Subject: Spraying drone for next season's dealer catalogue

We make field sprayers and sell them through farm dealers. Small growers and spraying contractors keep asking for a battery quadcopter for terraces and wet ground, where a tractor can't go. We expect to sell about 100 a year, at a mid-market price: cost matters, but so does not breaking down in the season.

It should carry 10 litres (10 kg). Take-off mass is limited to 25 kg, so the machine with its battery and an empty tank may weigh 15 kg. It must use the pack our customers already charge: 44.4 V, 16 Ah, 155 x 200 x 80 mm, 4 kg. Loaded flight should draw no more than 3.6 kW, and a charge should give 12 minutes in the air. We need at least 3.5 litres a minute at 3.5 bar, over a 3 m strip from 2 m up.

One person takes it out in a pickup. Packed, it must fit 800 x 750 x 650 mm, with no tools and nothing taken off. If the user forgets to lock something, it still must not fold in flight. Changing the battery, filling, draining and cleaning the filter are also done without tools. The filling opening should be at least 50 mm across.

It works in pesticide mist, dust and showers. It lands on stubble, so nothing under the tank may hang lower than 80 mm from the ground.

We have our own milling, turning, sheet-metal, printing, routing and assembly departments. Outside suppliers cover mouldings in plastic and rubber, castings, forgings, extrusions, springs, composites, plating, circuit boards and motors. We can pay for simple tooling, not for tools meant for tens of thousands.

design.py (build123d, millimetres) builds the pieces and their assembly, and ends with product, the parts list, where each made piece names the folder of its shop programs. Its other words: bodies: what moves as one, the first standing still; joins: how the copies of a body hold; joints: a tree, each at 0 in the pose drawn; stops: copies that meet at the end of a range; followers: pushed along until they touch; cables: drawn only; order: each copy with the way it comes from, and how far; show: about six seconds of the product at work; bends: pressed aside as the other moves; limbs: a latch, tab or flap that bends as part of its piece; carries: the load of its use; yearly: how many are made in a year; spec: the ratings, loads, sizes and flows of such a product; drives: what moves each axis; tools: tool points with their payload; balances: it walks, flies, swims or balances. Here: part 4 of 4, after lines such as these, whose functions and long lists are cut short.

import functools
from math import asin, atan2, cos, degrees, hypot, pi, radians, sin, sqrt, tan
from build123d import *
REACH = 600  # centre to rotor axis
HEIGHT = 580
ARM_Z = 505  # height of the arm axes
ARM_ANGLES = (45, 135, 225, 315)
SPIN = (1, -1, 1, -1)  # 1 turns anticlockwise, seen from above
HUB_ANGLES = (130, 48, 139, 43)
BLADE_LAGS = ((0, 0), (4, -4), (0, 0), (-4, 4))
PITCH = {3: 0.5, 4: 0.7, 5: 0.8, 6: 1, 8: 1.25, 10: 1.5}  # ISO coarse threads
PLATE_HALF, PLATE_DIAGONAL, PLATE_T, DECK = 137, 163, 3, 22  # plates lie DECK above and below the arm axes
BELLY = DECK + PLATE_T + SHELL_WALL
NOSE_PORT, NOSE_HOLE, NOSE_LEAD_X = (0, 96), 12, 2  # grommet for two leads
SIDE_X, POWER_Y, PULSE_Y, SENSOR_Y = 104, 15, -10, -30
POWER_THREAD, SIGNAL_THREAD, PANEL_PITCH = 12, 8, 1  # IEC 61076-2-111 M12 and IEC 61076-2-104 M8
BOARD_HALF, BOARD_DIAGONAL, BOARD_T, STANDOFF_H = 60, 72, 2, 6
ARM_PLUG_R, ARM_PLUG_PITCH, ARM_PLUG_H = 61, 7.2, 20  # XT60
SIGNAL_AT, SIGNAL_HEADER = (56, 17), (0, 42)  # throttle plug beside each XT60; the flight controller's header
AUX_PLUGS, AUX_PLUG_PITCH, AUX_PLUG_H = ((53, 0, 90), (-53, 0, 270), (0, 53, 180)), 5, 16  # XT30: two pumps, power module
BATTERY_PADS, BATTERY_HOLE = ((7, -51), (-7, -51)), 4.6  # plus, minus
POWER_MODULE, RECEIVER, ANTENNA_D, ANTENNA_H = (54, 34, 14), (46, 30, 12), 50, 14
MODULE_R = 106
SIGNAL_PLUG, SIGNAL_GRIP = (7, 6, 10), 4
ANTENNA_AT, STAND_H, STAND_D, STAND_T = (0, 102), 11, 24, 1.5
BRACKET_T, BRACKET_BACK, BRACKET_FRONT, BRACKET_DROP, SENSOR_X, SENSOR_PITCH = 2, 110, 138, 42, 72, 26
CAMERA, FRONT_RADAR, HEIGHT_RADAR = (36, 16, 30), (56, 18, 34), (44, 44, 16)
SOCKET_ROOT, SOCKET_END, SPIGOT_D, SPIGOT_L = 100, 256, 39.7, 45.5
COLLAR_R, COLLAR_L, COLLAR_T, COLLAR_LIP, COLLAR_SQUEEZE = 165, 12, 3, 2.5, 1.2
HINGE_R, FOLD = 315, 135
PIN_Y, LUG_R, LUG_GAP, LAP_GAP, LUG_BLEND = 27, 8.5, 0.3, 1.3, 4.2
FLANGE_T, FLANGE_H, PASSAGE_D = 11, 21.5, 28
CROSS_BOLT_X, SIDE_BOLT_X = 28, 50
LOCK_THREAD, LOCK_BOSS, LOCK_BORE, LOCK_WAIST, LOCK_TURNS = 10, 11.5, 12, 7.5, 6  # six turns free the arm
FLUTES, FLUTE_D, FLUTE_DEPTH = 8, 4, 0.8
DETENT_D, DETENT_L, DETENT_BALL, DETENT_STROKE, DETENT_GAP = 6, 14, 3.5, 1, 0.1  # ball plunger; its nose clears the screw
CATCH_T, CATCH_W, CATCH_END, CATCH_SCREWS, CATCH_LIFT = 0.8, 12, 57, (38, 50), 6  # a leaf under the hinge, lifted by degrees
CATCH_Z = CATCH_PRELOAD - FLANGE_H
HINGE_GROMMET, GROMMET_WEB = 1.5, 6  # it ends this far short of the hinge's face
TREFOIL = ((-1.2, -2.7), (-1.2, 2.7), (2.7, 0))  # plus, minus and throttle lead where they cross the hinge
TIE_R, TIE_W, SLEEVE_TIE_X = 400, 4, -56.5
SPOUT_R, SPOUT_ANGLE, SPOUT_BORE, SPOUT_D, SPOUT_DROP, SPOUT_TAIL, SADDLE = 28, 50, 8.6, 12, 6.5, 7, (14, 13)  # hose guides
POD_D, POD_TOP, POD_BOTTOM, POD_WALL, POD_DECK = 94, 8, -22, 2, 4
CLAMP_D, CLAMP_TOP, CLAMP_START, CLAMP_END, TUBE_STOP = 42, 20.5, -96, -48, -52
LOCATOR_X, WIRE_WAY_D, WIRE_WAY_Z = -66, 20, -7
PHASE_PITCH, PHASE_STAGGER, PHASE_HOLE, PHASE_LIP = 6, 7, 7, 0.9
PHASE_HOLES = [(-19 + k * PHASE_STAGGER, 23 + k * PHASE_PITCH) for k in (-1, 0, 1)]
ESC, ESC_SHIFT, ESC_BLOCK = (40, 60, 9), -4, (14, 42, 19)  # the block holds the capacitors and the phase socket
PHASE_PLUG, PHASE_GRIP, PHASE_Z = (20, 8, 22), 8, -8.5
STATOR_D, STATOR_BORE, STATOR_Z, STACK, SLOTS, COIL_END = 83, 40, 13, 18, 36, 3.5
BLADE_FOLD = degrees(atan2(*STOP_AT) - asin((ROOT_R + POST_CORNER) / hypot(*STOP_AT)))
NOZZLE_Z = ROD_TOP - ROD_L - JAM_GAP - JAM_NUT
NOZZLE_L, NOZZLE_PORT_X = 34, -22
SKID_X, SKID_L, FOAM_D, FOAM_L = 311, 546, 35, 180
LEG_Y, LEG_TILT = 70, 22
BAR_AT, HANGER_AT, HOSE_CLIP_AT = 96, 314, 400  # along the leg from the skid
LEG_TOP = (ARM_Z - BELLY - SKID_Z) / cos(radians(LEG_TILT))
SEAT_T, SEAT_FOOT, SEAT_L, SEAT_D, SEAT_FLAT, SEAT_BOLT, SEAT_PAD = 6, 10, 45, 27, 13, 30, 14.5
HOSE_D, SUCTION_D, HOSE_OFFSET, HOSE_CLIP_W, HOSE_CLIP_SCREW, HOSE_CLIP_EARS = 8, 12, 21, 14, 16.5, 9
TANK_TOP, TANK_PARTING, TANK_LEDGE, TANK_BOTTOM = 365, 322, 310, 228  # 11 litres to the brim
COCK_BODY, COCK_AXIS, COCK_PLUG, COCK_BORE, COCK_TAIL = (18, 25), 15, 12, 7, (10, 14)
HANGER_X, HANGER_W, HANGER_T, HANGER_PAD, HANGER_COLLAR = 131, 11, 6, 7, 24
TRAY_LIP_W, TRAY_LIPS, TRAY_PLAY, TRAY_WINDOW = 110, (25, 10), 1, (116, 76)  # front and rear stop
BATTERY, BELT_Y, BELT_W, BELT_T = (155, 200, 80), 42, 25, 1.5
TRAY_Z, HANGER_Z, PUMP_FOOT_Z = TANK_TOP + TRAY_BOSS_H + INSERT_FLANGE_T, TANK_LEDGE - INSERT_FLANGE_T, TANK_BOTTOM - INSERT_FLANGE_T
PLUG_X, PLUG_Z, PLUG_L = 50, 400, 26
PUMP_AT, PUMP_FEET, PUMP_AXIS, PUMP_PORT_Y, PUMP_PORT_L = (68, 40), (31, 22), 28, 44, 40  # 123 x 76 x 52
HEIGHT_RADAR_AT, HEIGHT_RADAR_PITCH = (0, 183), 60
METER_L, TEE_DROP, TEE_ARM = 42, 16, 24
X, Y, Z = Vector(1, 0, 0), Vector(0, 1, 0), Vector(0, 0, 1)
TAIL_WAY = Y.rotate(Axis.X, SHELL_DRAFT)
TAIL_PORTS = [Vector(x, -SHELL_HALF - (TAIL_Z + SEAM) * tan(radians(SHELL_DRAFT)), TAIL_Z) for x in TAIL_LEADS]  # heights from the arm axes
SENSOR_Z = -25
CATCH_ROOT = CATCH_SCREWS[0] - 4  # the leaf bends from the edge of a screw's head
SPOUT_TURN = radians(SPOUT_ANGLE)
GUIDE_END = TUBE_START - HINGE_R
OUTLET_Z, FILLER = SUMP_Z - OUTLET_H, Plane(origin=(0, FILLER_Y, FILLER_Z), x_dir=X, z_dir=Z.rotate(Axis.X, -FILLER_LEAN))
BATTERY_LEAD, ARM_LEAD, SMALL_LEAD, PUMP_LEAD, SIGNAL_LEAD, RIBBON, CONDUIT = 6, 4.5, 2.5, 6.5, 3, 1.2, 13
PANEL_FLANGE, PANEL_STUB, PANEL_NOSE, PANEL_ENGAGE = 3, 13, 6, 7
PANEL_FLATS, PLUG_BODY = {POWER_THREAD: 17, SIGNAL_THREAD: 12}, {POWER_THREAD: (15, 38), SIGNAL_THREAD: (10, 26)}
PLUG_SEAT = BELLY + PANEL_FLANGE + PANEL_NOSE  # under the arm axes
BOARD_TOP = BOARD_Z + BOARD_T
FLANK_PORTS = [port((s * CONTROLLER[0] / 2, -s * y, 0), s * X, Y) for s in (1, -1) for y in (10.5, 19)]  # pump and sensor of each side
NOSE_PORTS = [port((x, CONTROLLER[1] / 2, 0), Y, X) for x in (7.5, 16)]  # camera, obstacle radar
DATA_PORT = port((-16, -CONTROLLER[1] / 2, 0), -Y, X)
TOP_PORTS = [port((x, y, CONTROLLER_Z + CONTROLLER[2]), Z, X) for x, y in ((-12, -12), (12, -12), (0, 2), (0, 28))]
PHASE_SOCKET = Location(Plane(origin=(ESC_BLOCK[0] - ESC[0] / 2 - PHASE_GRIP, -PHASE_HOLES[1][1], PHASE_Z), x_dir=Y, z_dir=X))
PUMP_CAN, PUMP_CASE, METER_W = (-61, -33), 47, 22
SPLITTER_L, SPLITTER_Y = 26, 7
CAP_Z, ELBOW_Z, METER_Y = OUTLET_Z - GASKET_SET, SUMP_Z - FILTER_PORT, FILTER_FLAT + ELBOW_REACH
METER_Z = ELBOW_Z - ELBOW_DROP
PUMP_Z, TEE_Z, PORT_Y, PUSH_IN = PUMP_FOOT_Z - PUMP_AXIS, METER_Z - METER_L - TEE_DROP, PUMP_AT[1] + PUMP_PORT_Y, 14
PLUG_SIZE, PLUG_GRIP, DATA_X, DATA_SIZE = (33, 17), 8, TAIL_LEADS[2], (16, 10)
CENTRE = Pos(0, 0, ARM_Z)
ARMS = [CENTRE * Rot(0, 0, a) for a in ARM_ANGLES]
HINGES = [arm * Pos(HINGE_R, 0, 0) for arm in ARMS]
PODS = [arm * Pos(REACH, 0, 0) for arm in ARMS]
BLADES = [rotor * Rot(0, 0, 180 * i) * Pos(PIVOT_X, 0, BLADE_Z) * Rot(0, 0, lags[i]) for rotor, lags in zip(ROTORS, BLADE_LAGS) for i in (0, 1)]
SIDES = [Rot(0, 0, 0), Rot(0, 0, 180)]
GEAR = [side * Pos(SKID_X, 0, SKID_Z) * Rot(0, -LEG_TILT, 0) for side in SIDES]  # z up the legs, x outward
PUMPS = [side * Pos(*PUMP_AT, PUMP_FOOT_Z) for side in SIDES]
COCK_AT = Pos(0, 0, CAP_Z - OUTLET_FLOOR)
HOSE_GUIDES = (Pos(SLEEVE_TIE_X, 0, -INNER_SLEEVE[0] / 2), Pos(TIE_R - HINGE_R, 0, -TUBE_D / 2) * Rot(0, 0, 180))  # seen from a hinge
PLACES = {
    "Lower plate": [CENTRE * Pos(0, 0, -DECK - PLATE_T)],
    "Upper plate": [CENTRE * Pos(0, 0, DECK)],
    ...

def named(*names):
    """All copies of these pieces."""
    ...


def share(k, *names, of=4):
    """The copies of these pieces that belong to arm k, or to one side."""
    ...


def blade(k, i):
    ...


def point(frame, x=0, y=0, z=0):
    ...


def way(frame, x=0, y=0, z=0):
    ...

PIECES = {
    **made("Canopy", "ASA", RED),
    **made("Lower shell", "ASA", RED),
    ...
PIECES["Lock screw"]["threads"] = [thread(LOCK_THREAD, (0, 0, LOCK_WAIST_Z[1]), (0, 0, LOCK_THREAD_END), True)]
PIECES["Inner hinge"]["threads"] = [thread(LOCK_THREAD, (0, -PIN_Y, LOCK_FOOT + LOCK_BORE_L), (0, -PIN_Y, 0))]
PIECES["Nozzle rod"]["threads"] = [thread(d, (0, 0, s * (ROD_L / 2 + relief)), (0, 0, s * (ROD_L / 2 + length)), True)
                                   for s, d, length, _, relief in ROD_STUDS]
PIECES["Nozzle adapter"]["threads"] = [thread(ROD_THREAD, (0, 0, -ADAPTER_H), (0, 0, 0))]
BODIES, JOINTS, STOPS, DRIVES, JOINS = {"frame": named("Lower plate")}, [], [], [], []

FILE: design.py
FOLDED_BLADES, LIMBS, FOLLOWERS = {}, [], []
for k in range(4):
    n, (hinge, pod) = k + 1, (HINGES[k], PODS[k])
    guides = share(k, "Hose guide")
    BODIES[f"arm {n}"] = guides[1:] + share(
        k, "Outer hinge", "Hinge bush", "Lock seat", "Arm catch", "Catch screw", "Lead guide", "Arm tube", "Tube bolt", "Side bolt", "Cable tie", "Pod",
        "Clamp screw", "Locating screw", "Phase grommet", "Pod cover", "Cover screw", "Speed controller", "Phase plug", "Motor base", "Base screw",
        "Stator", "Bearing outer ring", "Outer spacer", "Wave spring", "Nozzle adapter", "Adapter screw", "Nozzle rod", "Jam nut", "Nozzle body",
        "Nozzle tip")
    BODIES[f"lock {n}"], BODIES[f"detent {n}"] = share(k, "Lock screw", "Lock bar"), share(k, "Detent ball")
    BODIES[f"rotor {n}"] = share(k, "Rotor shaft", "Bell", "Magnet ring", "Bearing inner ring", "Inner spacer", "Retainer", "Retainer screw", "Hub",
                                 "Hub screw", "Blade sleeve", "Blade washer", "Hub strap", "Blade bolt", "Blade nut")
    folded = {}
    for i, letter in enumerate("ab"):
        lag, name = BLADE_LAGS[k][i], f"blade {n}{letter}"
        folded[name] = (ARM_ANGLES[k] - HUB_ANGLES[k] - 180 * i - lag) % 360 - 180  # back along its arm
        BODIES[name] = [blade(k, i), share(k, "Blade bush")[i]]
        JOINS.append([*BODIES[name], "overmould"])
    FOLDED_BLADES.update(folded)
    # The pivot's nut is tight on its shoulder. The disc springs give 4.4 N m of friction, against 3.6 N m of a folded arm's whole weight
    JOINTS += [
        {"name": f"lock {n}", "type": "screw", "on": "frame", "moves": f"lock {n}", "at": point(hinge, 0, -PIN_Y), "axis": Z,
         "pitch": PITCH[LOCK_THREAD], "range": [-360 * LOCK_TURNS, 0], "holds_by": share(k, "Detent ball", "Lock screw")},
        {"name": f"detent {n}", "type": "slide", "on": "frame", "moves": f"detent {n}", "at": point(PLACES["Detent ball"][k]),
         "axis": way(hinge, x=-1), "range": [FLUTE_DEPTH + DETENT_GAP - DETENT_STROKE, FLUTE_DEPTH + DETENT_GAP]},
        {"name": f"fold {n}", "type": "hinge", "on": "frame", "moves": f"arm {n}", "at": point(hinge, 0, PIN_Y), "axis": Z, "range": [0, FOLD],
         "after": {f"lock {n}": -360 * LOCK_TURNS, f"catch {n}": CATCH_LIFT, **folded},
         "holds_by": [share(k, "Hinge bush")[1], f"Inner hinge-{n}"]},
        {"name": f"rotor {n}", "type": "hinge", "on": f"arm {n}", "moves": f"rotor {n}", "at": point(pod, z=STATOR_Z), "axis": Z * SPIN[k]}]
    FOLLOWERS.append({"joint": f"detent {n}", "between": share(k, "Detent ball", "Lock screw"), "toward": -1})
    LIMBS.append({"name": f"catch {n}", "of": f"Arm catch-{n}", "box": [[-CATCH_ROOT, -PIN_Y, -FLANGE_H], [CATCH_ROOT, PIN_Y, CATCH_T]],
                  "at": point(hinge, CATCH_ROOT, 0, CATCH_Z - CATCH_T / 2), "axis": way(hinge, y=-1), "range": [0, CATCH_LIFT]})
    STOPS += [{"joint": f"fold {n}", "at": at, "between": share(k, "Outer hinge", "Inner hinge")} for at in (0, FOLD)]
    STOPS += [{"joint": f"lock {n}", "at": at, "between": share(k, "Lock screw", stop)}
              for at, stop in ((0, "Lock seat"), (-360 * LOCK_TURNS, "Keeper"))]
    for i, name in enumerate(folded):
        ends = [round(s * BLADE_FOLD - BLADE_LAGS[k][i], 1) for s in (-1, 1)]
        JOINTS.append({"name": name, "type": "hinge", "on": f"rotor {n}", "moves": name, "at": point(BLADES[2 * k + i]), "axis": Z, "range": ends,
                       "holds_by": [share(k, "Blade washer")[2 * i + 1], blade(k, i)]})
        STOPS += [{"joint": name, "at": at, "between": [blade(k, i), f"Hub-{n}"]} for at in ends]
    # Direct drive, 0.095 N m per ampere: 36 A rated, 58 A peak; 2,900 rpm in loaded hover, 4,000 at most
    DRIVES.append({"joint": f"rotor {n}", "by": share(k, "Stator", "Magnet ring"), "rated": 3.4, "peak": 5.5, "speed": 24000})
    JOINS += [[*share(k, a, b), how] for a, b, how in (
        ("Socket", "Inner hinge", "glue"), ("Arm tube", "Outer hinge", "glue"), ("Lock seat", "Outer hinge", "press"), ("Pod", "Arm tube", "clamp"),
        ("Stator", "Motor base", "glue"), ("Magnet ring", "Bell", "glue"), ("Rotor shaft", "Bell", "press"), ("Cable tie", "Arm tube", "tie"),
        ("Hose clip", "Leg", "clamp"), ("Hinge grommet", "Inner hinge", "press"), ("Arm collar", "Socket", "glue"),
        ("Lock bar", "Lock screw", "press"), ("Sleeve tie", "Inner hinge", "tie"), ("Clip tape", "Canopy clip", "glue"))]
    JOINS += [[tie, guide, "tie"] for tie, guide in zip(share(k, "Sleeve tie", "Cable tie"), guides)]
    JOINS += [[c, f"Motor base-{n}", "glue"] for c in share(k, "Bearing outer ring")]
    JOINS += [[c, f"Outer hinge-{n}", "press"] for c in share(k, "Hinge bush")] + [[f"Clip tape-{n}", "Canopy-1", "glue"]]
    JOINS += [[f"Rim seal-{n}", "Lower shell-1", "glue"], [f"Arm plug-{n}", "Power board-1", "solder"],
              [f"Skid sleeve-{n}", f"Skid-{k // 2 + 1}", "glue"], [f"Skid plug-{n}", f"Skid-{k // 2 + 1}", "press"]]
    JOINS += [[c, f"Socket-{n}", "glue"] for c in share(k, "Pillar")]
for k, (pump, hose) in enumerate(zip(PUMPS, named("Suction hose", "Long suction hose"))):
    n = k + 1
    BODIES[f"pump {n}"] = [f"Pump rotor-{n}"]
    JOINTS.append({"name": f"pump {n}", "type": "hinge", "on": "frame", "moves": f"pump {n}", "at": point(pump, 0, PUMP_CAN[0], -PUMP_AXIS),
                   "axis": way(pump, y=1)})
    DRIVES.append({"joint": f"pump {n}", "by": [f"Pump-{n}", f"Pump rotor-{n}"], "rated": 0.2, "peak": 0.4, "speed": 18000})
    JOINS += [[f"Hose splitter-{n}", f"Pump-{n}", "press"], [hose, f"Pump-{n}", "press"], [hose, "Branch tee-1", "press"]]
BODIES["drain"] = named("Drain handle")
JOINTS.append({"name": "drain", "type": "hinge", "on": "frame", "moves": "drain", "at": point(COCK_AT, z=-COCK_AXIS), "axis": Y, "range": [0, 90],
               "holds_by": named("Drain cock", "Drain handle")})
JOINS += [[c, "Tank-1", "weld"] for c in named("Filler neck", "Outlet neck")]
JOINS += [[c, "Tank-1", "press"] for c in named("Flanged insert")]  # pressed in hot, 0.5 tight
JOINS += [[*pair, "press"] for pair in zip(named("Post dowel", "Nose grommet"), named("Edge post", "Lower plate"))]
JOINS += [[c, "Power board-1", "solder"] for c in named("Supply plug")]  # only the socket is soldered; a mated pair is one piece
JOINS += [[c, "Upper plate-1", "glue"] for c in named("Power module", "Receiver", "Antenna stand")]
JOINS += [["Satellite antenna-1", "Antenna stand-1", "glue"]]
JOINS += [["Controller pad-1", c, "glue"] for c in named("Power board", "Flight controller")]
JOINS += [[c, "Battery tray-1", "glue"] for c in named("Battery strip")]
JOINS += [[c, "Battery-1", "press"] for c in named("Battery plug", "Data plug")] + [[c, "Flight controller-1", "press"] for c in named("Signal plug")]
JOINS += [[*pair, "press"] for pair in zip(named("Phase plug"), named("Speed controller"))]
JOINS += [[c, d, "tie"] for c in named("Battery belt") for d in named("Battery", "Battery tray")]


def put(copies, direction=None, travel=40):
    return {"put": copies} if direction is None else {"put": copies, "from": direction, "travel": travel}


def drive_in(copies, travel=55):
    """Screws, nuts and pins go in along their own axes; those that point alike share a step."""
    steps = {}
    for copy in copies:
        name, _, number = copy.rpartition("-")
        steps.setdefault(tuple(round(v, 4) for v in way(PLACES[name][int(number) - 1], z=1)), []).append(copy)
    return [put(group, list(axis), travel) for axis, group in steps.items()]


def aside(name, steps, direction, travel):
    return [{"group": name, "steps": steps}, put([f"@{name}"], direction, travel)]


def arm_steps(k):
    n, out, bushes = k + 1, way(ARMS[k], x=1), share(k, "Hinge bush")
    lower, upper = zip(share(k, "Bearing outer ring"), share(k, "Bearing inner ring"))
    stator = [put(share(k, "Motor base")), put(list(upper), -Z), put(share(k, "Outer spacer", "Inner spacer"), -Z),
              put(share(k, "Wave spring"), -Z), put(list(lower), -Z), put(share(k, "Stator"), Z)]
    bell = [put(share(k, "Bell")), put(share(k, "Rotor shaft"), Z), put(share(k, "Magnet ring"), -Z)]
    cover = [put(share(k, "Pod cover")), put(share(k, "Speed controller"), Z), put(share(k, "Nozzle adapter"), -Z),
             *drive_in(share(k, "Adapter screw")), *drive_in(share(k, "Phase plug"), 20)]
    lock = [put(share(k, "Lock screw")), *drive_in(share(k, "Lock bar"))]
    pod = [put(share(k, "Pod")), put(share(k, "Phase grommet"), Z), *aside(f"stator {n}", stator, Z, 40), *drive_in(share(k, "Base screw")),
           *aside(f"bell {n}", bell, Z, 50), put(share(k, "Retainer"), -Z),
           *drive_in(share(k, "Retainer screw")), *aside(f"cover {n}", cover, -Z, 30), *drive_in(share(k, "Cover screw"))]
    arm = [put(share(k, "Outer hinge")), put(bushes[:1], Z), put(bushes[1:], -Z), put(share(k, "Lock seat"), -Z, 30),
           put(share(k, "Lead guide"), out, 60), put(share(k, "Arm tube"), out, 60), *drive_in(share(k, "Tube bolt", "Side bolt"), 20),
           *aside(f"pod {n}", pod, out, 60), *drive_in(share(k, "Locating screw", "Clamp screw")), put(share(k, "Nozzle rod"), -Z),
           put(share(k, "Jam nut"), -Z), put(share(k, "Nozzle body", "Nozzle tip"), -Z)]
    return [put(share(k, "Hinge grommet"), out), *aside(f"arm {n}", arm, out, 40), *drive_in(share(k, "Pivot screw"), 70),
            *(put(share(k, name), -Z) for name in ("Disc springs", "Pivot washer", "Pivot nut")), *aside(f"lock {n}", lock, -Z, 50),
            *drive_in(share(k, "Keeper"), 15), put(share(k, "Detent", "Detent ball"), -out, 15),
            *drive_in(share(k, "Catch stud"), 20), put(share(k, "Arm catch"), -Z, 20), *drive_in(share(k, "Catch screw"), 20),
            put(share(k, "Hose guide"), -Z, 20), {"put": share(k, "Sleeve tie", "Cable tie"), "in_place": "tied"}]


def gear_steps(k):
    gear = GEAR[k]
    out, along, foot = way(gear, x=1), way(gear, y=1), way(gear, z=-1)
    halves, sleeves, bolts, nuts = (share(k, name, of=2) for name in ("Tee half", "Skid sleeve", "Leg bolt", "Leg nut"))
    steps = [put(halves[1::2]), put(share(k, "Leg", "Skid", "Side bar", of=2), out), put(halves[::2], out), *drive_in(share(k, "Tee bolt", of=2)),
             *drive_in(share(k, "Tee nut", of=2))]
    steps += [put(share(k, "Tank hanger", of=2), -foot, 200), *drive_in(bolts[:2]), *drive_in(nuts[:2], 25),
              put(share(k, "Hose clip", of=2), -foot, 110)]
    steps += [*drive_in(share(k, "Collar screw", of=2), 20), *drive_in(share(k, "Collar nut", of=2), 20)]
    steps += [put([c], along * s, FOAM_L + 10) for c, s in zip(sleeves, (1, -1))] + drive_in(share(k, "Skid plug", of=2))
    return [*aside(f"gear {k + 1}", steps, foot, 50), *drive_in(bolts[2:]), *drive_in(nuts[2:], 25)]


def propeller_steps(k):
    """A propeller is built from blades paired by weight, set and balanced on the bench, and goes on or off with four screws."""
    washers = share(k, "Blade washer")
    blades = [step for i, bush in enumerate(share(k, "Blade bush")) for step in aside(blade(k, i), [put([bush]), put([blade(k, i)], Z)], Z, 40)]
    steps = [put(share(k, "Hub")), put(washers[::2], Z), *blades,
             put(washers[1::2], Z), put(share(k, "Hub strap"), Z), put(share(k, "Blade sleeve"), Z), *drive_in(share(k, "Blade nut")),
             *drive_in(share(k, "Blade bolt"))]
    return [*aside(f"propeller {k + 1}", steps, Z, 20), *drive_in(share(k, "Hub screw"))]


# Screws that have no lock nut get medium threadlocker (keepers and detents too, the arms' lock screws not); the joins leave it out
ORDER = [
    put(named("Lower shell")), put(named("Lower plate"), Z), *drive_in(named("End grommet"), 15), put(named("Nose grommet"), Z),
    put(named("Panel socket", "Pulse socket", "Sensor socket"), -Z), put(named("Panel nut", "Small panel nut", "Board spacer"), Z),
    *aside("board", [put(named("Power board")), put(named("Arm plug", "Supply plug", "Controller pad"), Z),
                     *aside("controller", [put(named("Flight controller")), *drive_in(named("Signal plug"), 15)], Z, 40)], Z, 40),
    *drive_in(named("Board washer")), *drive_in(named("Board screw")), *drive_in(named("Board nut")),
    *(step for post, dowel in zip(named("Edge post"), named("Post dowel")) for step in aside(post, [put([post]), put([dowel], -Z)], Z, 50)),
    *(step for k in range(4) for out in [way(ARMS[k], x=1)] for step in aside(f"socket {k + 1}", [
        put(share(k, "Socket")), put(share(k, "Pillar"), Z, 50), put(share(k, "Arm collar"), out, 150), put(share(k, "Inner hinge"), out, 60),
        *drive_in(share(k, "Socket bolt")),
        *drive_in(share(k, "Socket nut"))], Z, 60)),
    put(named("Frame spacer"), -Z), *drive_in(named("Belly washer")), *drive_in(named("Belly screw")), put(named("Leg seat"), -Z),
    *drive_in(named("Seat screw")), put(named("Rim seal"), Z),
    *aside("sensors", [put(named("Sensor bracket")), put(named("Camera", "Obstacle radar"), Y), *drive_in(named("Sensor screw"))], -Z, 40),
    *drive_in(named("Bracket screw")),
    put(named("Upper plate"), Z), *drive_in(named("Deck screw")), put(named("Power module", "Receiver", "Antenna stand"), Z),
    put(named("Satellite antenna"), Z),
    *gear_steps(0), *gear_steps(1),
    *aside("tank", [
        put(named("Tank")), *drive_in(named("Flanged insert"), 15), *drive_in(named("Filler neck", "Outlet neck"), 20),
        put(named("Outlet elbow"), Y, 12), put(named("Flow meter"), -Z), put(named("Branch tee"), -Z),
        *aside("outlet", [put(named("Outlet cap")), put(named("Strainer"), Z), put(named("Outlet gasket"), Z, 60),
                          put(named("Drain cock", "Drain handle"), -Z)], -Z, 60),
        put(share(0, "Pump", "Pump rotor", of=2), -Z), put(share(1, "Pump", "Pump rotor", of=2), -Z), put(named("Height radar"), -Z),
        *drive_in(named("Pump washer")), *drive_in(named("Pump screw")),
        put(["Hose splitter-1", "Long suction hose-1"], X, 20), put(["Hose splitter-2", "Suction hose-1"], -X, 20),
        put(named("Filler basket"), FILLER.z_dir, 50),
        *aside("filler", [put(named("Filler cap")), put(named("Vent valve", "Filler gasket"), -FILLER.z_dir)], FILLER.z_dir, 30),
        put(named("Battery tray"), Z), put(named("Tray washer"), Z), *drive_in(named("Tray screw")), put(named("Battery strip"), Z)], -Y, 450),
    *drive_in(named("Hanger washer")), *drive_in(named("Hanger screw")), put(named("Tank plug", "Pulse plug", "Sensor plug"), -Z, 20),
    *(step for k in range(4) for step in arm_steps(k)),
    *aside("canopy", [put(named("Canopy")), *drive_in(named("Clip tape"), 15), *drive_in(named("Canopy clip"), 15)], Z, 80),
    *drive_in(named("Sealing washer"), 15), *drive_in(named("Clip screw", "Canopy screw"), 20),
    {"put": named("Battery"), "path": [[0, 0, TRAY_LIPS[1]], [0, -300, 0]]}, {"put": named("Battery belt"), "in_place": "threaded"},
    put(named("Battery plug", "Data plug"), -Y),
    *(step for k in range(4) for step in propeller_steps(k)),
]

# ================= Cables and hoses =================

PLUS, MINUS, SIGNAL, HOSE = "red rubber", "black rubber", "dark grey rubber", "#35413c rubber"
BEND = 3.5  # bend radius in diameters
# Leads in the arms: twisted through the socket, beside its bolt; in a conduit across the hinge; coiled in the tube
LAY, LAY_OUT, TWIST_START, TWIST_PITCH, TWIST_QUARTERS = 5.8, 8, 122, 56, 11
CONDUIT_END, COIL_START, COIL_PITCH, COIL_RADII, ESC_Z = 80, 406, 50, (2, 5, 8, *[10.5] * 7, 9.5), -14
ON_ARM = 8  # the last points of a spray hose, from the middle of its loop, move with the arm
TAIL_LOOP, TANK_SIDE, HOSE_TURN_X = -178, 162, 187  # where leads and hoses hang behind the battery and beside the tank


def route(d, frame, corners, body="frame"):
    """Points and headings along straight runs with rounded corners."""
    points = [point(frame, *corner) for corner in corners]
    ways = [(b - a).normalized() for a, b in zip(points, points[1:])]
    through = [(points[0], ways[0])]
    for corner, before, after in zip(points[1:], ways, ways[1:]):
        cut = d * max(BEND * tan(radians(before.get_angle(after)) / 2), 1)
        through += [(corner - before * cut, before), (corner + after * cut, after)]
    return [[body, at, heading] for at, heading in through + [(points[-1], ways[-1])]]


def cable(d, finish, through):
    return {"d": d, "finish": finish, "through": through}


def lead(d, finish, frame, corners, body="frame"):
    return cable(d, finish, route(d, frame, corners, body))


def helix(frame, body, pitch, radii):
    """Points and headings of a lead that winds about the frame's x; radii: one for each quarter turn."""
    places = [frame * Pos(pitch * q / 4) * Rot(90 * q, 0, 0) for q in range(len(radii))]
    flares = [(after - before) / pi for before, after in zip((2 * radii[0] - radii[1], *radii), (*radii[1:], radii[-1]))]
    return [[body, point(place, y=r), way(place, pitch / (2 * pi), flare, r).normalized()] for place, r, flare in zip(places, radii, flares)]


def arm_leads(k):
    """Supply and throttle from the board to the speed controller; three phases up to the stator. Folding draws 64 mm of lead and conduit
    through the guide, in an arc of 27 mm radius; the coil has 73 mm to give, and the conduit pushes it back as the arm opens."""
    arm, hinge, body, plug_top, out = ARMS[k], HINGES[k], f"arm {k + 1}", BOARD_TOP + ARM_PLUG_H, way(ARMS[k], x=1)
    for (y, z), (d, finish, (x0, y0, z0)) in zip(TREFOIL, (
            (ARM_LEAD, PLUS, (ARM_PLUG_R, ARM_PLUG_PITCH / 2, plug_top)), (ARM_LEAD, MINUS, (ARM_PLUG_R, -ARM_PLUG_PITCH / 2, plug_top)),
            (SIGNAL_LEAD, SIGNAL, (*SIGNAL_AT, BOARD_TOP)))):
        over = z0 + BEND * ARM_LEAD + 1
        from_board = route(d, arm, [(x0, y0, z0), (x0, y0, over), (x0 + BEND * ARM_LEAD + d, (y0 + LAY - z) / 2, over)])[:-1]
        twist = helix(arm * Pos(TWIST_START, LAY) * Rot(degrees(atan2(z, y)) - 90 * TWIST_QUARTERS, 0, 0), "frame", TWIST_PITCH,
                      [hypot(y, z)] * TWIST_QUARTERS)
        past_bolt = [["frame", point(hinge, -CROSS_BOLT_X, y + LAY, z), out.rotate(Axis.Z, -LAY_OUT)]]
        in_hinge = [[on, point(hinge, x, y, z), out] for on, x in (
            ("frame", -HINGE_GROMMET - GROMMET_WEB), ("frame", -HINGE_GROMMET), (body, GUIDE_END), (body, CONDUIT_END))]
        coil = helix(arm * Pos(COIL_START, y, z), body, COIL_PITCH, COIL_RADII)
        in_pod = [[body, point(PODS[k], x, y, z + low), out] for x, low in ((TUBE_STOP + 6, WIRE_WAY_Z - 2), (-ESC[0] / 2, ESC_Z))]
        yield cable(d, finish, from_board + twist + past_bolt + in_hinge + coil + in_pod)
    yield cable(CONDUIT, MINUS, [[on, point(hinge, x), out] for on, x in (("frame", -HINGE_GROMMET), (body, GUIDE_END), (body, CONDUIT_END))])
    yield from phase_leads(k)


def phase_leads(k):
    """Flying leads, 100 to 125 mm long: down through the grommets, and in a half turn over the speed controller to their plug. Its
    contacts are clipped into it after the leads have been threaded."""
    r, start, plug = 3 * ARM_LEAD, POD_TOP - POD_DECK - PHASE_LIP, point(PHASE_SOCKET, z=PHASE_PLUG[2])
    for (x, y), finish in zip(PHASE_HOLES, (PLUS, "yellow rubber", MINUS)):
        run = (((x, y, STATOR_Z - COIL_END), -Z), ((x, y, start), -Z), ((x + r, y, start - r), X), ((plug.X, y, start - r), X),
               ((plug.X + y, 0, (start - r + plug.Z) / 2), -Y), ((plug.X, -y, plug.Z), -X))
        yield cable(ARM_LEAD, finish, [[f"arm {k + 1}", point(PODS[k], *at), way(PODS[k], *heading)] for at, heading in run])

def spray_hose(k):
    """From a pump's splitter up a leg, and along the arm to the nozzle. Between the two guides at the hinge, 130 mm of it hang free.
    At any angle of fold that loop keeps a radius of 30 mm or more, and stays 15 mm clear of the pivot's nut."""
    n, s = (k + 1) // 2 % 2, 1 - 2 * (k % 2)
    y, beside_leg, nozzle = PORT_Y + s * SPLITTER_Y, LEG_Y + 17, REACH + NOZZLE_PORT_X
    to_leg = [(PUMP_AT[0] + PUMP_PORT_L + SPLITTER_L - PUSH_IN, y, PUMP_Z), (HOSE_TURN_X, y, PUMP_Z)] + [(HOSE_TURN_X, -beside_leg, PUMP_Z)] * (s < 0)
    up_leg = [(HOSE_OFFSET, s * beside_leg, 188), (HOSE_OFFSET, s * LEG_Y, HANGER_AT - 40), (HOSE_OFFSET, s * LEG_Y, LEG_TOP - SEAT_L + 3)]
    inner, outer = (point(Pos(HINGE_R) * guide, TIE_W / 2 + SPOUT_R * tan(SPOUT_TURN / 2), 0, -SPOUT_DROP) for guide in HOSE_GUIDES)
    run = (outer.X - inner.X + (inner.Z - outer.Z) / tan(SPOUT_TURN)) / 2
    under_hinge = [(COLLAR_R + 20, 0, -36), (SOCKET_END - 25, 0, inner.Z), tuple(inner), (inner.X + run, 0, inner.Z - run * tan(SPOUT_TURN)),
                   tuple(outer), (TIE_R + 50, 0, outer.Z), (nozzle, 0, -50), (nozzle, 0, NOZZLE_Z - PUSH_IN)]
    through = route(HOSE_D, Pos(), [tuple(point(frame, *p)) for frame, part in ((SIDES[n], to_leg), (GEAR[n], up_leg), (ARMS[k], under_hinge))
                                    for p in part])
    return cable(HOSE_D, HOSE, through[:-ON_ARM] + [[f"arm {k + 1}", at, heading] for _, at, heading in through[-ON_ARM:]])


def from_port(place, reach):
    """A lead's first run, straight out of its plug in the flight controller."""
    return [tuple(point(place, z=SIGNAL_PLUG[2] + z)) for z in (0, reach)]


def side_leads(k):
    """A pump's supply, its pulse, and the flow meter's or the height radar's lead: each to a panel socket of its own, and from its plug
    down past the tank in one jacketed cable."""
    frame, plug_x, pump_x, inside = CENTRE * SIDES[k], AUX_PLUGS[0][0], PUMP_AT[0] + PUMP_CASE / 2, PANEL_STUB - BELLY
    radar_y, radar_z, meter_z = -HEIGHT_RADAR_AT[1] - 12, HANGER_Z - HEIGHT_RADAR[2] / 2, METER_Z - METER_L / 2 - 2
    for s, finish in ((1, PLUS), (-1, MINUS)):
        y, pin = s * AUX_PLUG_PITCH / 2, POWER_Y + s * AUX_PLUG_PITCH / 2
        yield lead(SMALL_LEAD, finish, frame, [(plug_x, y, BOARD_TOP + AUX_PLUG_H), (plug_x, y, 14), (SIDE_X, pin, 14), (SIDE_X, pin, inside)])
    for place, y in zip(FLANK_PORTS, (PULSE_Y, SENSOR_Y)):
        yield lead(SIGNAL_LEAD, SIGNAL, frame, from_port(place, 40) + [(SIDE_X, y, 0), (SIDE_X, y, inside)])

    def to_pump(y, z):
        return TANK_BOTTOM + 30, (TANK_SIDE - 10, y, z), (pump_x, y, z)

    meter = TANK_BOTTOM - 30, (HANGER_X, METER_Y, meter_z), (METER_W / 2, METER_Y, meter_z)
    radar = radar_z - 20, (HANGER_X, -LEG_Y, radar_z - 20), (HANGER_X, radar_y, radar_z), (HEIGHT_RADAR[0] / 2, radar_y, radar_z)
    for d, size, y, (low, *end) in ((PUMP_LEAD, POWER_THREAD, POWER_Y, to_pump(PUMP_AT[1] - 8, PUMP_Z)),
                                    (SIGNAL_LEAD, SIGNAL_THREAD, PULSE_Y, to_pump(PUMP_AT[1] - 20, PUMP_Z)),
                                    (SIGNAL_LEAD, SIGNAL_THREAD, SENSOR_Y, radar if k else meter)):
        z = ARM_Z - PLUG_SEAT - PLUG_BODY[size][1]
        yield lead(d, MINUS, SIDES[k], [(SIDE_X, y, z), (SIDE_X, y, z - 15), (TANK_SIDE, y, TANK_TOP + 15), (TANK_SIDE, y, low)] + end)


def battery_leads():
    """Plus, minus and data leave through the tail, above the battery's way out, and loop down to its plugs."""
    plus, minus = ([(x, y, BOARD_TOP), (x, y, 14)] for x, y in BATTERY_PADS)
    plug_y, z = PLUG_GRIP - BATTERY[1] / 2 - PLUG_L, PLUG_Z - ARM_Z
    for finish, start, at, x in zip((MINUS, PLUS, MINUS), (minus, plus, from_port(DATA_PORT, 24)), TAIL_PORTS, (PLUG_X - 7, PLUG_X + 7, DATA_X)):
        loop = [tuple(at + TAIL_WAY * 24), tuple(at - TAIL_WAY * (at.Y - TAIL_LOOP)), (x, TAIL_LOOP, z), (x, plug_y, z)]
        yield lead(BATTERY_LEAD, finish, CENTRE, start + loop)


def deck_leads():
    """Nose sensors, power module, receiver, antenna, and the ribbon to the board's throttle header"""
    hole_y, y, z, deck = NOSE_PORT[1], BRACKET_FRONT + 8, SENSOR_Z - BELLY + 9, DECK + PLATE_T
    for s, finish, sensor, module, nose, top in zip((-1, 1), (PLUS, MINUS), (CAMERA, FRONT_RADAR), (RECEIVER, POWER_MODULE), NOSE_PORTS, TOP_PORTS):
        to_nose = [(NOSE_LEAD_X * s, hole_y, 0), (NOSE_LEAD_X * s, hole_y, z), (16 * s, y, z), (s * (SENSOR_X - sensor[0] / 2), y, z)]
        yield lead(SIGNAL_LEAD, SIGNAL, CENTRE, from_port(nose, 26) + to_nose)
        rise = from_port(top, 20)
        yield lead(SIGNAL_LEAD, SIGNAL, CENTRE, rise + [(s * (MODULE_R - module[1] / 2), *rise[1][1:])])
        plug, high = (s * AUX_PLUG_PITCH / 2, AUX_PLUGS[2][1]), deck + 9 - 1.5 * s
        to_module = [(BOARD_HALF, 14 - 2 * s, high), (MODULE_R - POWER_MODULE[1] / 2, 14 - 2 * s, high)]
        yield lead(SMALL_LEAD, finish, CENTRE, [(*plug, BOARD_TOP + AUX_PLUG_H), (*plug, high)] + to_module)
    rise = from_port(TOP_PORTS[2], deck + STAND_H - 7)
    yield lead(SIGNAL_LEAD, SIGNAL, CENTRE, rise + [(0, ANTENNA_AT[1] - ANTENNA_D / 2, rise[1][2])])
    rise = from_port(TOP_PORTS[3], 6)
    yield lead(RIBBON, SIGNAL, CENTRE, rise + [(*SIGNAL_HEADER, rise[1][2]), (*SIGNAL_HEADER, BOARD_TOP)])


CABLES = [*(c for k in range(4) for c in (*arm_leads(k), spray_hose(k))), *side_leads(0), *side_leads(1), *battery_leads(), *deck_leads()]

RUN = {**{f"rotor {n}": 1800 for n in (1, 2, 3, 4)}, "pump 1": 1800, "pump 2": 1800}
product = {
    "name": "Ten-litre agricultural spraying quadcopter",
    "yearly": 100,
    "pieces": PIECES,
    "bodies": BODIES,
    "joins": JOINS,
    "joints": JOINTS,
    "stops": STOPS,
    "limbs": LIMBS,
    "followers": FOLLOWERS,
    "bends": [share(k, "Arm catch", "Inner hinge") for k in range(4)],
    "drives": DRIVES,
    "tools": [{"on": "Tank-1", "at": [0, 0, (TANK_TOP + TANK_BOTTOM) / 2], "payload_kg": 10}],
    "balances": True,
    # Rail 44.4 V (50.4 full): the battery, 75 A in loaded hover and 195 A for seconds, behind its own 150 A slow fuse;
    #   two 8 AWG leads from its 160 A anti-spark plug to the power board.
    # Rails 5 V 3 A and 12 V 2 A: the power module, on an XT30 behind a 5 A fuse; one four-core lead to the flight controller.
    # Rotors 1 to 4: an 80 A speed controller in each pod (58 A peak), fed by a twisted 12 AWG pair from an XT60 and a throttle lead from the
    #   header beside it; three 12 AWG flying leads from the stator, on a keyed 60 A plug. No friction brake or encoder: the controller reads the
    #   rotor's place from the phases, and after a lost motor brakes it through its own.
    # Pumps 1 and 2: drivers inside, 2.5 A each, fed by a 16 AWG pair from an XT30 behind a 5 A fuse; a pulse lead from the flight controller.
    #   The three 5 A fuses are 58 V blades that break 1,000 A.
    # Flow meter and satellite antenna (5 V), height radar, obstacle radar, camera and receiver (12 V), battery data:
    #   one multi-core lead each to a keyed socket of the flight controller.
    # The tank unplugs at three sockets on each side of the belly, each with one jacketed cable. M12 T-coded, 12 A: a pump's plus and minus.
    #   M8, 3 poles: its pulse and the pulse's own return, to an opto-coupler in the pump. M8, 4 poles: the flow meter's 5 V, ground and
    #   pulse, or the height radar's 12 V, ground and CAN pair. No signal shares a contact or a plug with the pack's voltage.
    # Stop: radio disarm, a lost throttle signal or a lost motor stops every drive; the battery plug is the isolator.
    # Liquid: basket, sump, 50 mesh strainer, elbow, flow meter, tee, a 12 mm hose to each pump, a splitter, an 8 mm hose to each nozzle;
    #   4.3 L/min in all. The drain cock empties the tank through the inside of the strainer, clogged or not, and flushes it.
    # The plugs in the board's throttle headers aren't drawn
    "cables": CABLES,
    "order": ORDER,
    "show": [{"move": RUN, "seconds": 3, "steady": True},
             {"move": {**FOLDED_BLADES, **{f"lock {n}": -360 * LOCK_TURNS for n in (1, 2, 3, 4)}}, "seconds": 1.5},
             {"move": {f"catch {n}": CATCH_LIFT for n in (1, 2, 3, 4)}, "seconds": 0.3},
             {"move": {f"fold {n}": FOLD for n in (1, 2, 3, 4)}, "seconds": 2}],
    "carries": [{"on": ["Tank-1"], "newtons": 100}],
    "spec": {"grams": 15000, "size": [None, None, HEIGHT], "volts": 44.4, "watts": 3600, "run_hours": 0.2,
             "flows": [*({"of": "water", "bar": 3.5, "in": [0, 0, TANK_BOTTOM],
                          "out": point(pump, PUMP_PORT_L + SPLITTER_L - 2, PUMP_PORT_Y + SPLITTER_Y, -PUMP_AXIS), "bore": 4} for pump in PUMPS),
                       {"of": "water", "bar": 0.03, "in": [0, 0, TANK_BOTTOM], "out": point(COCK_AT, z=2 - COCK_BODY[1] - COCK_TAIL[1]),
                        "open": {"drain": 90}, "shut": {"drain": 0}, "bore": 6}]},
}
